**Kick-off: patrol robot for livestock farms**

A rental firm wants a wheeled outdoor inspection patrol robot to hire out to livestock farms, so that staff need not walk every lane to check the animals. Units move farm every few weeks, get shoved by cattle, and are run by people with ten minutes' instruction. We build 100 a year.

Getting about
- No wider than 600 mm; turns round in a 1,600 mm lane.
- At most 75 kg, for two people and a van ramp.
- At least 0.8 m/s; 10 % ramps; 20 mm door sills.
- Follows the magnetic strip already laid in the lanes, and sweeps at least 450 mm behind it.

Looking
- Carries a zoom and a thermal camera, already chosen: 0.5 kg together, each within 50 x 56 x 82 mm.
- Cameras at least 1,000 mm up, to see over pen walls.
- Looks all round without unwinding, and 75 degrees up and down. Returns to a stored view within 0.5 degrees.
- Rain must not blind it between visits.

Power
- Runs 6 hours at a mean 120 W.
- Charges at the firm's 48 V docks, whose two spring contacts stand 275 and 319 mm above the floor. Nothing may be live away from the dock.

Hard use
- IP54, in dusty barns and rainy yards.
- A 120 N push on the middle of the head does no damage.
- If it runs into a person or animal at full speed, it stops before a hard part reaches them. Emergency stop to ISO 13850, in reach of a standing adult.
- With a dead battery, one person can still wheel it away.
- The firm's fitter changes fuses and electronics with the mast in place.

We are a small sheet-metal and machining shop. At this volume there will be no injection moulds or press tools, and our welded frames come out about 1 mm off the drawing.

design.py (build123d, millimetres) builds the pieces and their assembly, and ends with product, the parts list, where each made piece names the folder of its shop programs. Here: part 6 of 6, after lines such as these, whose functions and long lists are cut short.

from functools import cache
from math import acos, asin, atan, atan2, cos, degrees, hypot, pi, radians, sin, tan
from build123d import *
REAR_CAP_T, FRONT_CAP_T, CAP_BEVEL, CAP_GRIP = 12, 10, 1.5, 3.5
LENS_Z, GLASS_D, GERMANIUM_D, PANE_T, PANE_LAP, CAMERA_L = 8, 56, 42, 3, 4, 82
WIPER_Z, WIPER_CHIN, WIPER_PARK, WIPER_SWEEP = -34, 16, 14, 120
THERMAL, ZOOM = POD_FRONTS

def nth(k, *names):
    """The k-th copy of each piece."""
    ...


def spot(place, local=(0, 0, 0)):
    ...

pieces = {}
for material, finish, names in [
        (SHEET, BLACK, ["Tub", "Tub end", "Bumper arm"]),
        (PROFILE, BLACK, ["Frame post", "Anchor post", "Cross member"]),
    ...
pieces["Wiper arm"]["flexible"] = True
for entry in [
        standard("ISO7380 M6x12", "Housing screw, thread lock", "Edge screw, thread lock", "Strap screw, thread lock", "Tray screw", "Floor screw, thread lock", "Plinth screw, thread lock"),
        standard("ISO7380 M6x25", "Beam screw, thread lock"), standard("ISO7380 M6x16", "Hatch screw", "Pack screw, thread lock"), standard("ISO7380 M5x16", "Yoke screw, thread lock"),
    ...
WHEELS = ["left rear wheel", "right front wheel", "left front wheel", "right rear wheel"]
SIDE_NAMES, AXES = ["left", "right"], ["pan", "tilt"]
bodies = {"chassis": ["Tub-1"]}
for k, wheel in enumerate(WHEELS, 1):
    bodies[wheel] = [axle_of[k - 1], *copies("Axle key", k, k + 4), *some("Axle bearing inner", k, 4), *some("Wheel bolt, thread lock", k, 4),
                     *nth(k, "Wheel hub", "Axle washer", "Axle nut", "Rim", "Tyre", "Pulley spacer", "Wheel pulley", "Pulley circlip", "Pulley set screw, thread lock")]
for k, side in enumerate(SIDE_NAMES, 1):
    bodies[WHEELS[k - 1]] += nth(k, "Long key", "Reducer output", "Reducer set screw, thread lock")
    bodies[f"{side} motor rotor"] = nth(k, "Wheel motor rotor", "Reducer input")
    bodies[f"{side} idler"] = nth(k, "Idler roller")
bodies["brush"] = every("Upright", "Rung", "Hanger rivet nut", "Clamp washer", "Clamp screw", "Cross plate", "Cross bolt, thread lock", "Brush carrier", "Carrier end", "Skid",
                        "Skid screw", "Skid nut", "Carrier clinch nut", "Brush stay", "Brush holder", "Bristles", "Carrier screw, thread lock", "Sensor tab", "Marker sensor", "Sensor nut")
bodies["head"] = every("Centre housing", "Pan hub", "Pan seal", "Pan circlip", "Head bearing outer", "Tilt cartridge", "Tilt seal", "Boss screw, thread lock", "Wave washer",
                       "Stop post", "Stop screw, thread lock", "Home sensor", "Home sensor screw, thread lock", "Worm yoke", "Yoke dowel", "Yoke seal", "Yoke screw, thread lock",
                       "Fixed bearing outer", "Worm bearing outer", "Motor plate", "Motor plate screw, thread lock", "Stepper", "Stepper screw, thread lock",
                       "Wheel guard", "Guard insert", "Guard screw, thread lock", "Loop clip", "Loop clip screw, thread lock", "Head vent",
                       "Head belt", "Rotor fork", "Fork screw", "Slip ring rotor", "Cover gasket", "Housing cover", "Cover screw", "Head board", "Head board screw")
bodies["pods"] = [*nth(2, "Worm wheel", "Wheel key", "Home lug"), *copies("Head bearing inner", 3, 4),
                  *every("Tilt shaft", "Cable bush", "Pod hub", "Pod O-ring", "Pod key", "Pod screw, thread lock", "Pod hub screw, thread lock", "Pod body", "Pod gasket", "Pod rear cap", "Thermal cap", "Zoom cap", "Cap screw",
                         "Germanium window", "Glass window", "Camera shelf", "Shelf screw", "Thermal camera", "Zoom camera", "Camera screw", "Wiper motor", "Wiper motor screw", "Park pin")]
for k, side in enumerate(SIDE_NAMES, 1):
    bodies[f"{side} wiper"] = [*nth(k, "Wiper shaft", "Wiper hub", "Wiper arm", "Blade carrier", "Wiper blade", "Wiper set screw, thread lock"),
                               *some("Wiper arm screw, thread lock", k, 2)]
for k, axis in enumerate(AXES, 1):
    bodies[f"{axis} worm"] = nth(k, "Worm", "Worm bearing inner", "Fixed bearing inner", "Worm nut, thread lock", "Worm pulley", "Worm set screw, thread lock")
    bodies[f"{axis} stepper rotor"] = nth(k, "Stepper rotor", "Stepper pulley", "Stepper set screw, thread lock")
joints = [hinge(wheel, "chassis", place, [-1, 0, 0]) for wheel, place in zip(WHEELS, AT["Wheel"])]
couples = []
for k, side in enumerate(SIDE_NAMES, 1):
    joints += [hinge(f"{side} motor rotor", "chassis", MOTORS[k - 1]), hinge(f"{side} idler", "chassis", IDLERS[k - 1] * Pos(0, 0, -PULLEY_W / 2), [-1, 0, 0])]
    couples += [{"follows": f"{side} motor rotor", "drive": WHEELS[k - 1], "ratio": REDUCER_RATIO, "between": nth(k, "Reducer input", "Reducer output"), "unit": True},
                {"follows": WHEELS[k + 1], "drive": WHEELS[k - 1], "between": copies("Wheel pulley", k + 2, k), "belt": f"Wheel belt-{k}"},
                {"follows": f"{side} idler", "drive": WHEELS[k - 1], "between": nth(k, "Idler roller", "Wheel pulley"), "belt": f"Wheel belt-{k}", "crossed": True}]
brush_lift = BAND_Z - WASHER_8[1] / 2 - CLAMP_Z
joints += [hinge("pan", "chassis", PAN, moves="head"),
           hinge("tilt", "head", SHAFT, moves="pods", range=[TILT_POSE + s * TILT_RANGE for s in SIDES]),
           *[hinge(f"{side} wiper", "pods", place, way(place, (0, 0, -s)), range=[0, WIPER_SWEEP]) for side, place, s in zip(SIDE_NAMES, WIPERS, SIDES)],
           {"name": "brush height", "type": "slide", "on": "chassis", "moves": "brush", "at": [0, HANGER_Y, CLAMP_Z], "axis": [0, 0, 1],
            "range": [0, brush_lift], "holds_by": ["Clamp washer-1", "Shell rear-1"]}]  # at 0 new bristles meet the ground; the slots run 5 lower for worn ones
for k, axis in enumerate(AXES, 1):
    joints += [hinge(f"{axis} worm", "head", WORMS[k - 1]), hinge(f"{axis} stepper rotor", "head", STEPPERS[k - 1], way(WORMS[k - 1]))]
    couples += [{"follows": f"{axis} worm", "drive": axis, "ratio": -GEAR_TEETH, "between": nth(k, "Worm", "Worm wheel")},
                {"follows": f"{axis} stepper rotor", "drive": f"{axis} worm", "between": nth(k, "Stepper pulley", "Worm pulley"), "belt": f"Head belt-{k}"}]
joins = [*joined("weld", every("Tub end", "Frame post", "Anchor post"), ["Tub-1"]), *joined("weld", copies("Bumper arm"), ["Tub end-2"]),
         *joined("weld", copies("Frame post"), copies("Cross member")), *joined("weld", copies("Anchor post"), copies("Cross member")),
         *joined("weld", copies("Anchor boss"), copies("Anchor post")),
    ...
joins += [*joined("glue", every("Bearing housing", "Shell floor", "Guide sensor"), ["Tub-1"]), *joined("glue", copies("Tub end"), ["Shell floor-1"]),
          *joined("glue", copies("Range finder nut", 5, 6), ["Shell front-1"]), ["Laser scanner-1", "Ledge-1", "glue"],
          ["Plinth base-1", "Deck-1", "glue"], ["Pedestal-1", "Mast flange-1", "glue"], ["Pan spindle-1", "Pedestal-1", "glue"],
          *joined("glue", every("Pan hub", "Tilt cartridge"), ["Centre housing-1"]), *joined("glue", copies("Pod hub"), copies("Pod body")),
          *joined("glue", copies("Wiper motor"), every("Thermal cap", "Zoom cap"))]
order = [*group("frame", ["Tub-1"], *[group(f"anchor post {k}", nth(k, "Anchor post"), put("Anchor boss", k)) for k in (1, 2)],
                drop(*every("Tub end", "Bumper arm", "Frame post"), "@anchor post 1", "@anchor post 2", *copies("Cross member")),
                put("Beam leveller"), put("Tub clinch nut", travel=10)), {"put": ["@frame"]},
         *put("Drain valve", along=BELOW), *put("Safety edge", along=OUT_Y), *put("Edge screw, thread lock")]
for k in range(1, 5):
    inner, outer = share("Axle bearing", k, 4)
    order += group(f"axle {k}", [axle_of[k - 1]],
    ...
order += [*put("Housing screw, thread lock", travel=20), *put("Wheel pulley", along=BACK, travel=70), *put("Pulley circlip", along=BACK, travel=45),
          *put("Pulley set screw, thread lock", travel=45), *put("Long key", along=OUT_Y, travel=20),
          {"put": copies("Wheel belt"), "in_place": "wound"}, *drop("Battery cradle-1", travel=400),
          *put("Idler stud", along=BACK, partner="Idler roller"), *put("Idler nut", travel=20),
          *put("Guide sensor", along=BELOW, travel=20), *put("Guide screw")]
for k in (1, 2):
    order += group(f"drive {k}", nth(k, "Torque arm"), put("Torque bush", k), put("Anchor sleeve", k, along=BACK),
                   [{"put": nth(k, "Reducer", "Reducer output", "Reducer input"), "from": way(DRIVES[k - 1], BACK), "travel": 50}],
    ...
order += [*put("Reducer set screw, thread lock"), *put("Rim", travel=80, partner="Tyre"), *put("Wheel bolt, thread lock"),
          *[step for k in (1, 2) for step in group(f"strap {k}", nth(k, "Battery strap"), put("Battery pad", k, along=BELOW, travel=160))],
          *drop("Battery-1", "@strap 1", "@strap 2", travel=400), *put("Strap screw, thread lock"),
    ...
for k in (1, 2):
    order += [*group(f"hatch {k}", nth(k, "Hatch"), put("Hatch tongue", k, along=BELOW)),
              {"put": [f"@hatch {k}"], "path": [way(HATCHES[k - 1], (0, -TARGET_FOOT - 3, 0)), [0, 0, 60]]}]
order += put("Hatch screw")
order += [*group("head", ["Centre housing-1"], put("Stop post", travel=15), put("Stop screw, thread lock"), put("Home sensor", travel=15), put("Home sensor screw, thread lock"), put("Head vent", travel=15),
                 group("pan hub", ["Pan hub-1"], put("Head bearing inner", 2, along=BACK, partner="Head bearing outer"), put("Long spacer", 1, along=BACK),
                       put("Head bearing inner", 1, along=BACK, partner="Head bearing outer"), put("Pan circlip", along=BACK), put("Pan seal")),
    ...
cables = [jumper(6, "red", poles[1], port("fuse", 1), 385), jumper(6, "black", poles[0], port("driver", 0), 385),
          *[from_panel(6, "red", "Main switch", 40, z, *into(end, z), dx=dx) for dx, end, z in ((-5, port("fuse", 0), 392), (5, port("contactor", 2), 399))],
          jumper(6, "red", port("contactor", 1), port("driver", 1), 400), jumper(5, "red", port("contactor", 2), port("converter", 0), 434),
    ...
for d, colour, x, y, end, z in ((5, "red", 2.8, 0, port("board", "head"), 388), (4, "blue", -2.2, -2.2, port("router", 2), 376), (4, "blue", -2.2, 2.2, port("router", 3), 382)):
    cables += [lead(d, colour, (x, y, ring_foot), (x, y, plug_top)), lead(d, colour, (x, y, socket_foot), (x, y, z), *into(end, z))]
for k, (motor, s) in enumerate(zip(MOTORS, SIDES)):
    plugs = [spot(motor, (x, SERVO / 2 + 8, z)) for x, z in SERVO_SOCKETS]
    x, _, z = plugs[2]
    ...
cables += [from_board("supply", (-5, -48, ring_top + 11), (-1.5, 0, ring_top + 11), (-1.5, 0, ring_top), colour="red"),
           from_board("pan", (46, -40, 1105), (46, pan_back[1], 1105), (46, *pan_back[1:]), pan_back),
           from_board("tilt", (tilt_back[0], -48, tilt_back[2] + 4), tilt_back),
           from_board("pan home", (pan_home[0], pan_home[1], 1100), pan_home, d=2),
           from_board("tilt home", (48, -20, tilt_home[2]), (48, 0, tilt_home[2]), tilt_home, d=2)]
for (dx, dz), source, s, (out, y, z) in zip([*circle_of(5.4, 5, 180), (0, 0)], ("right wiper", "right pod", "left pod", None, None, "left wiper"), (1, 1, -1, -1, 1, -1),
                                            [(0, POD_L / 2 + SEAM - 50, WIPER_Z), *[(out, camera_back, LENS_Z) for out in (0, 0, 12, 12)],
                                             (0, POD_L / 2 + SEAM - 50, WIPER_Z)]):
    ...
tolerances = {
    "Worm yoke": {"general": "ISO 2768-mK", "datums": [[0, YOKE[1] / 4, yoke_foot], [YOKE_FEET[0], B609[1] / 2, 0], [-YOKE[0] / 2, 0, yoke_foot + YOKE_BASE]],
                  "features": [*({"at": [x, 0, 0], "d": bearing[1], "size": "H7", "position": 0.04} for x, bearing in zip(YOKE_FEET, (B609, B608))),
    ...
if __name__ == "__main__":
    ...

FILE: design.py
    product = {
        "name": "Wheeled outdoor inspection patrol robot",
        "yearly": 100,
        "pieces": pieces,
        "bodies": bodies,
        "joins": joins,
        "joints": joints,
        "couples": couples,
        "stops": [{"joint": "brush height", "at": brush_lift, "between": ["Clamp washer-1", "Rim band-1"]},
                  *[{"joint": f"{side} wiper", "at": 0, "between": nth(k, "Wiper hub", "Park pin")} for k, side in enumerate(SIDE_NAMES, 1)]],
        "rolls": {"along": [0, 1, 0], "wheels": [[wheel, f"Tyre-{k}"] for k, wheel in enumerate(WHEELS, 1)]},
        "drives": [*[{"joint": WHEELS[k - 1], "by": nth(k, "Wheel motor", "Wheel motor rotor"), "rated": 40, "peak": 64, "speed": 390, "brake": True} for k in (1, 2)],  # the servo driver's limit: 0.85 m/s
                   *[{"joint": axis, "by": nth(k, "Stepper", "Stepper rotor"), "rated": 5, "peak": 10, "speed": speed} for k, axis, speed in ((1, "pan", 40), (2, "tilt", 30))],
                   *[{"joint": f"{side} wiper", "by": nth(k, "Wiper motor", "Wiper shaft"), "rated": 0.2, "peak": 0.4, "speed": 180} for k, side in enumerate(SIDE_NAMES, 1)]],
        "tools": [{"on": "Zoom cap-1", "at": spot(ZOOM, (0, LENS_Z + GLASS_D / 2 + 5, FRONT_CAP_T)), "payload_kg": 0.5}],
        "order": order,
        "cables": cables,
        "tolerances": tolerances,
        "show": [{"move": {"roll": 700}, "seconds": 2}, {"move": {"pan": 150, "tilt": -25}, "seconds": 1.6}, {"move": {"left wiper": WIPER_SWEEP, "right wiper": WIPER_SWEEP}, "seconds": 0.6},
                 {"move": {"left wiper": 0, "right wiper": 0, "pan": 200, "tilt": 70}, "seconds": 1.2}, {"move": {"pan": 360, "tilt": 0, "roll": 0}, "seconds": 2}],
        "spec": {"grams": 69000, "volts": 48, "watts": 120, "run_hours": 6, "ip": 54, "use": "outdoor",
                 "loads": [{"on": "Centre housing-1", "newtons": 120, "way": [0, 1, 0]}]},
    }
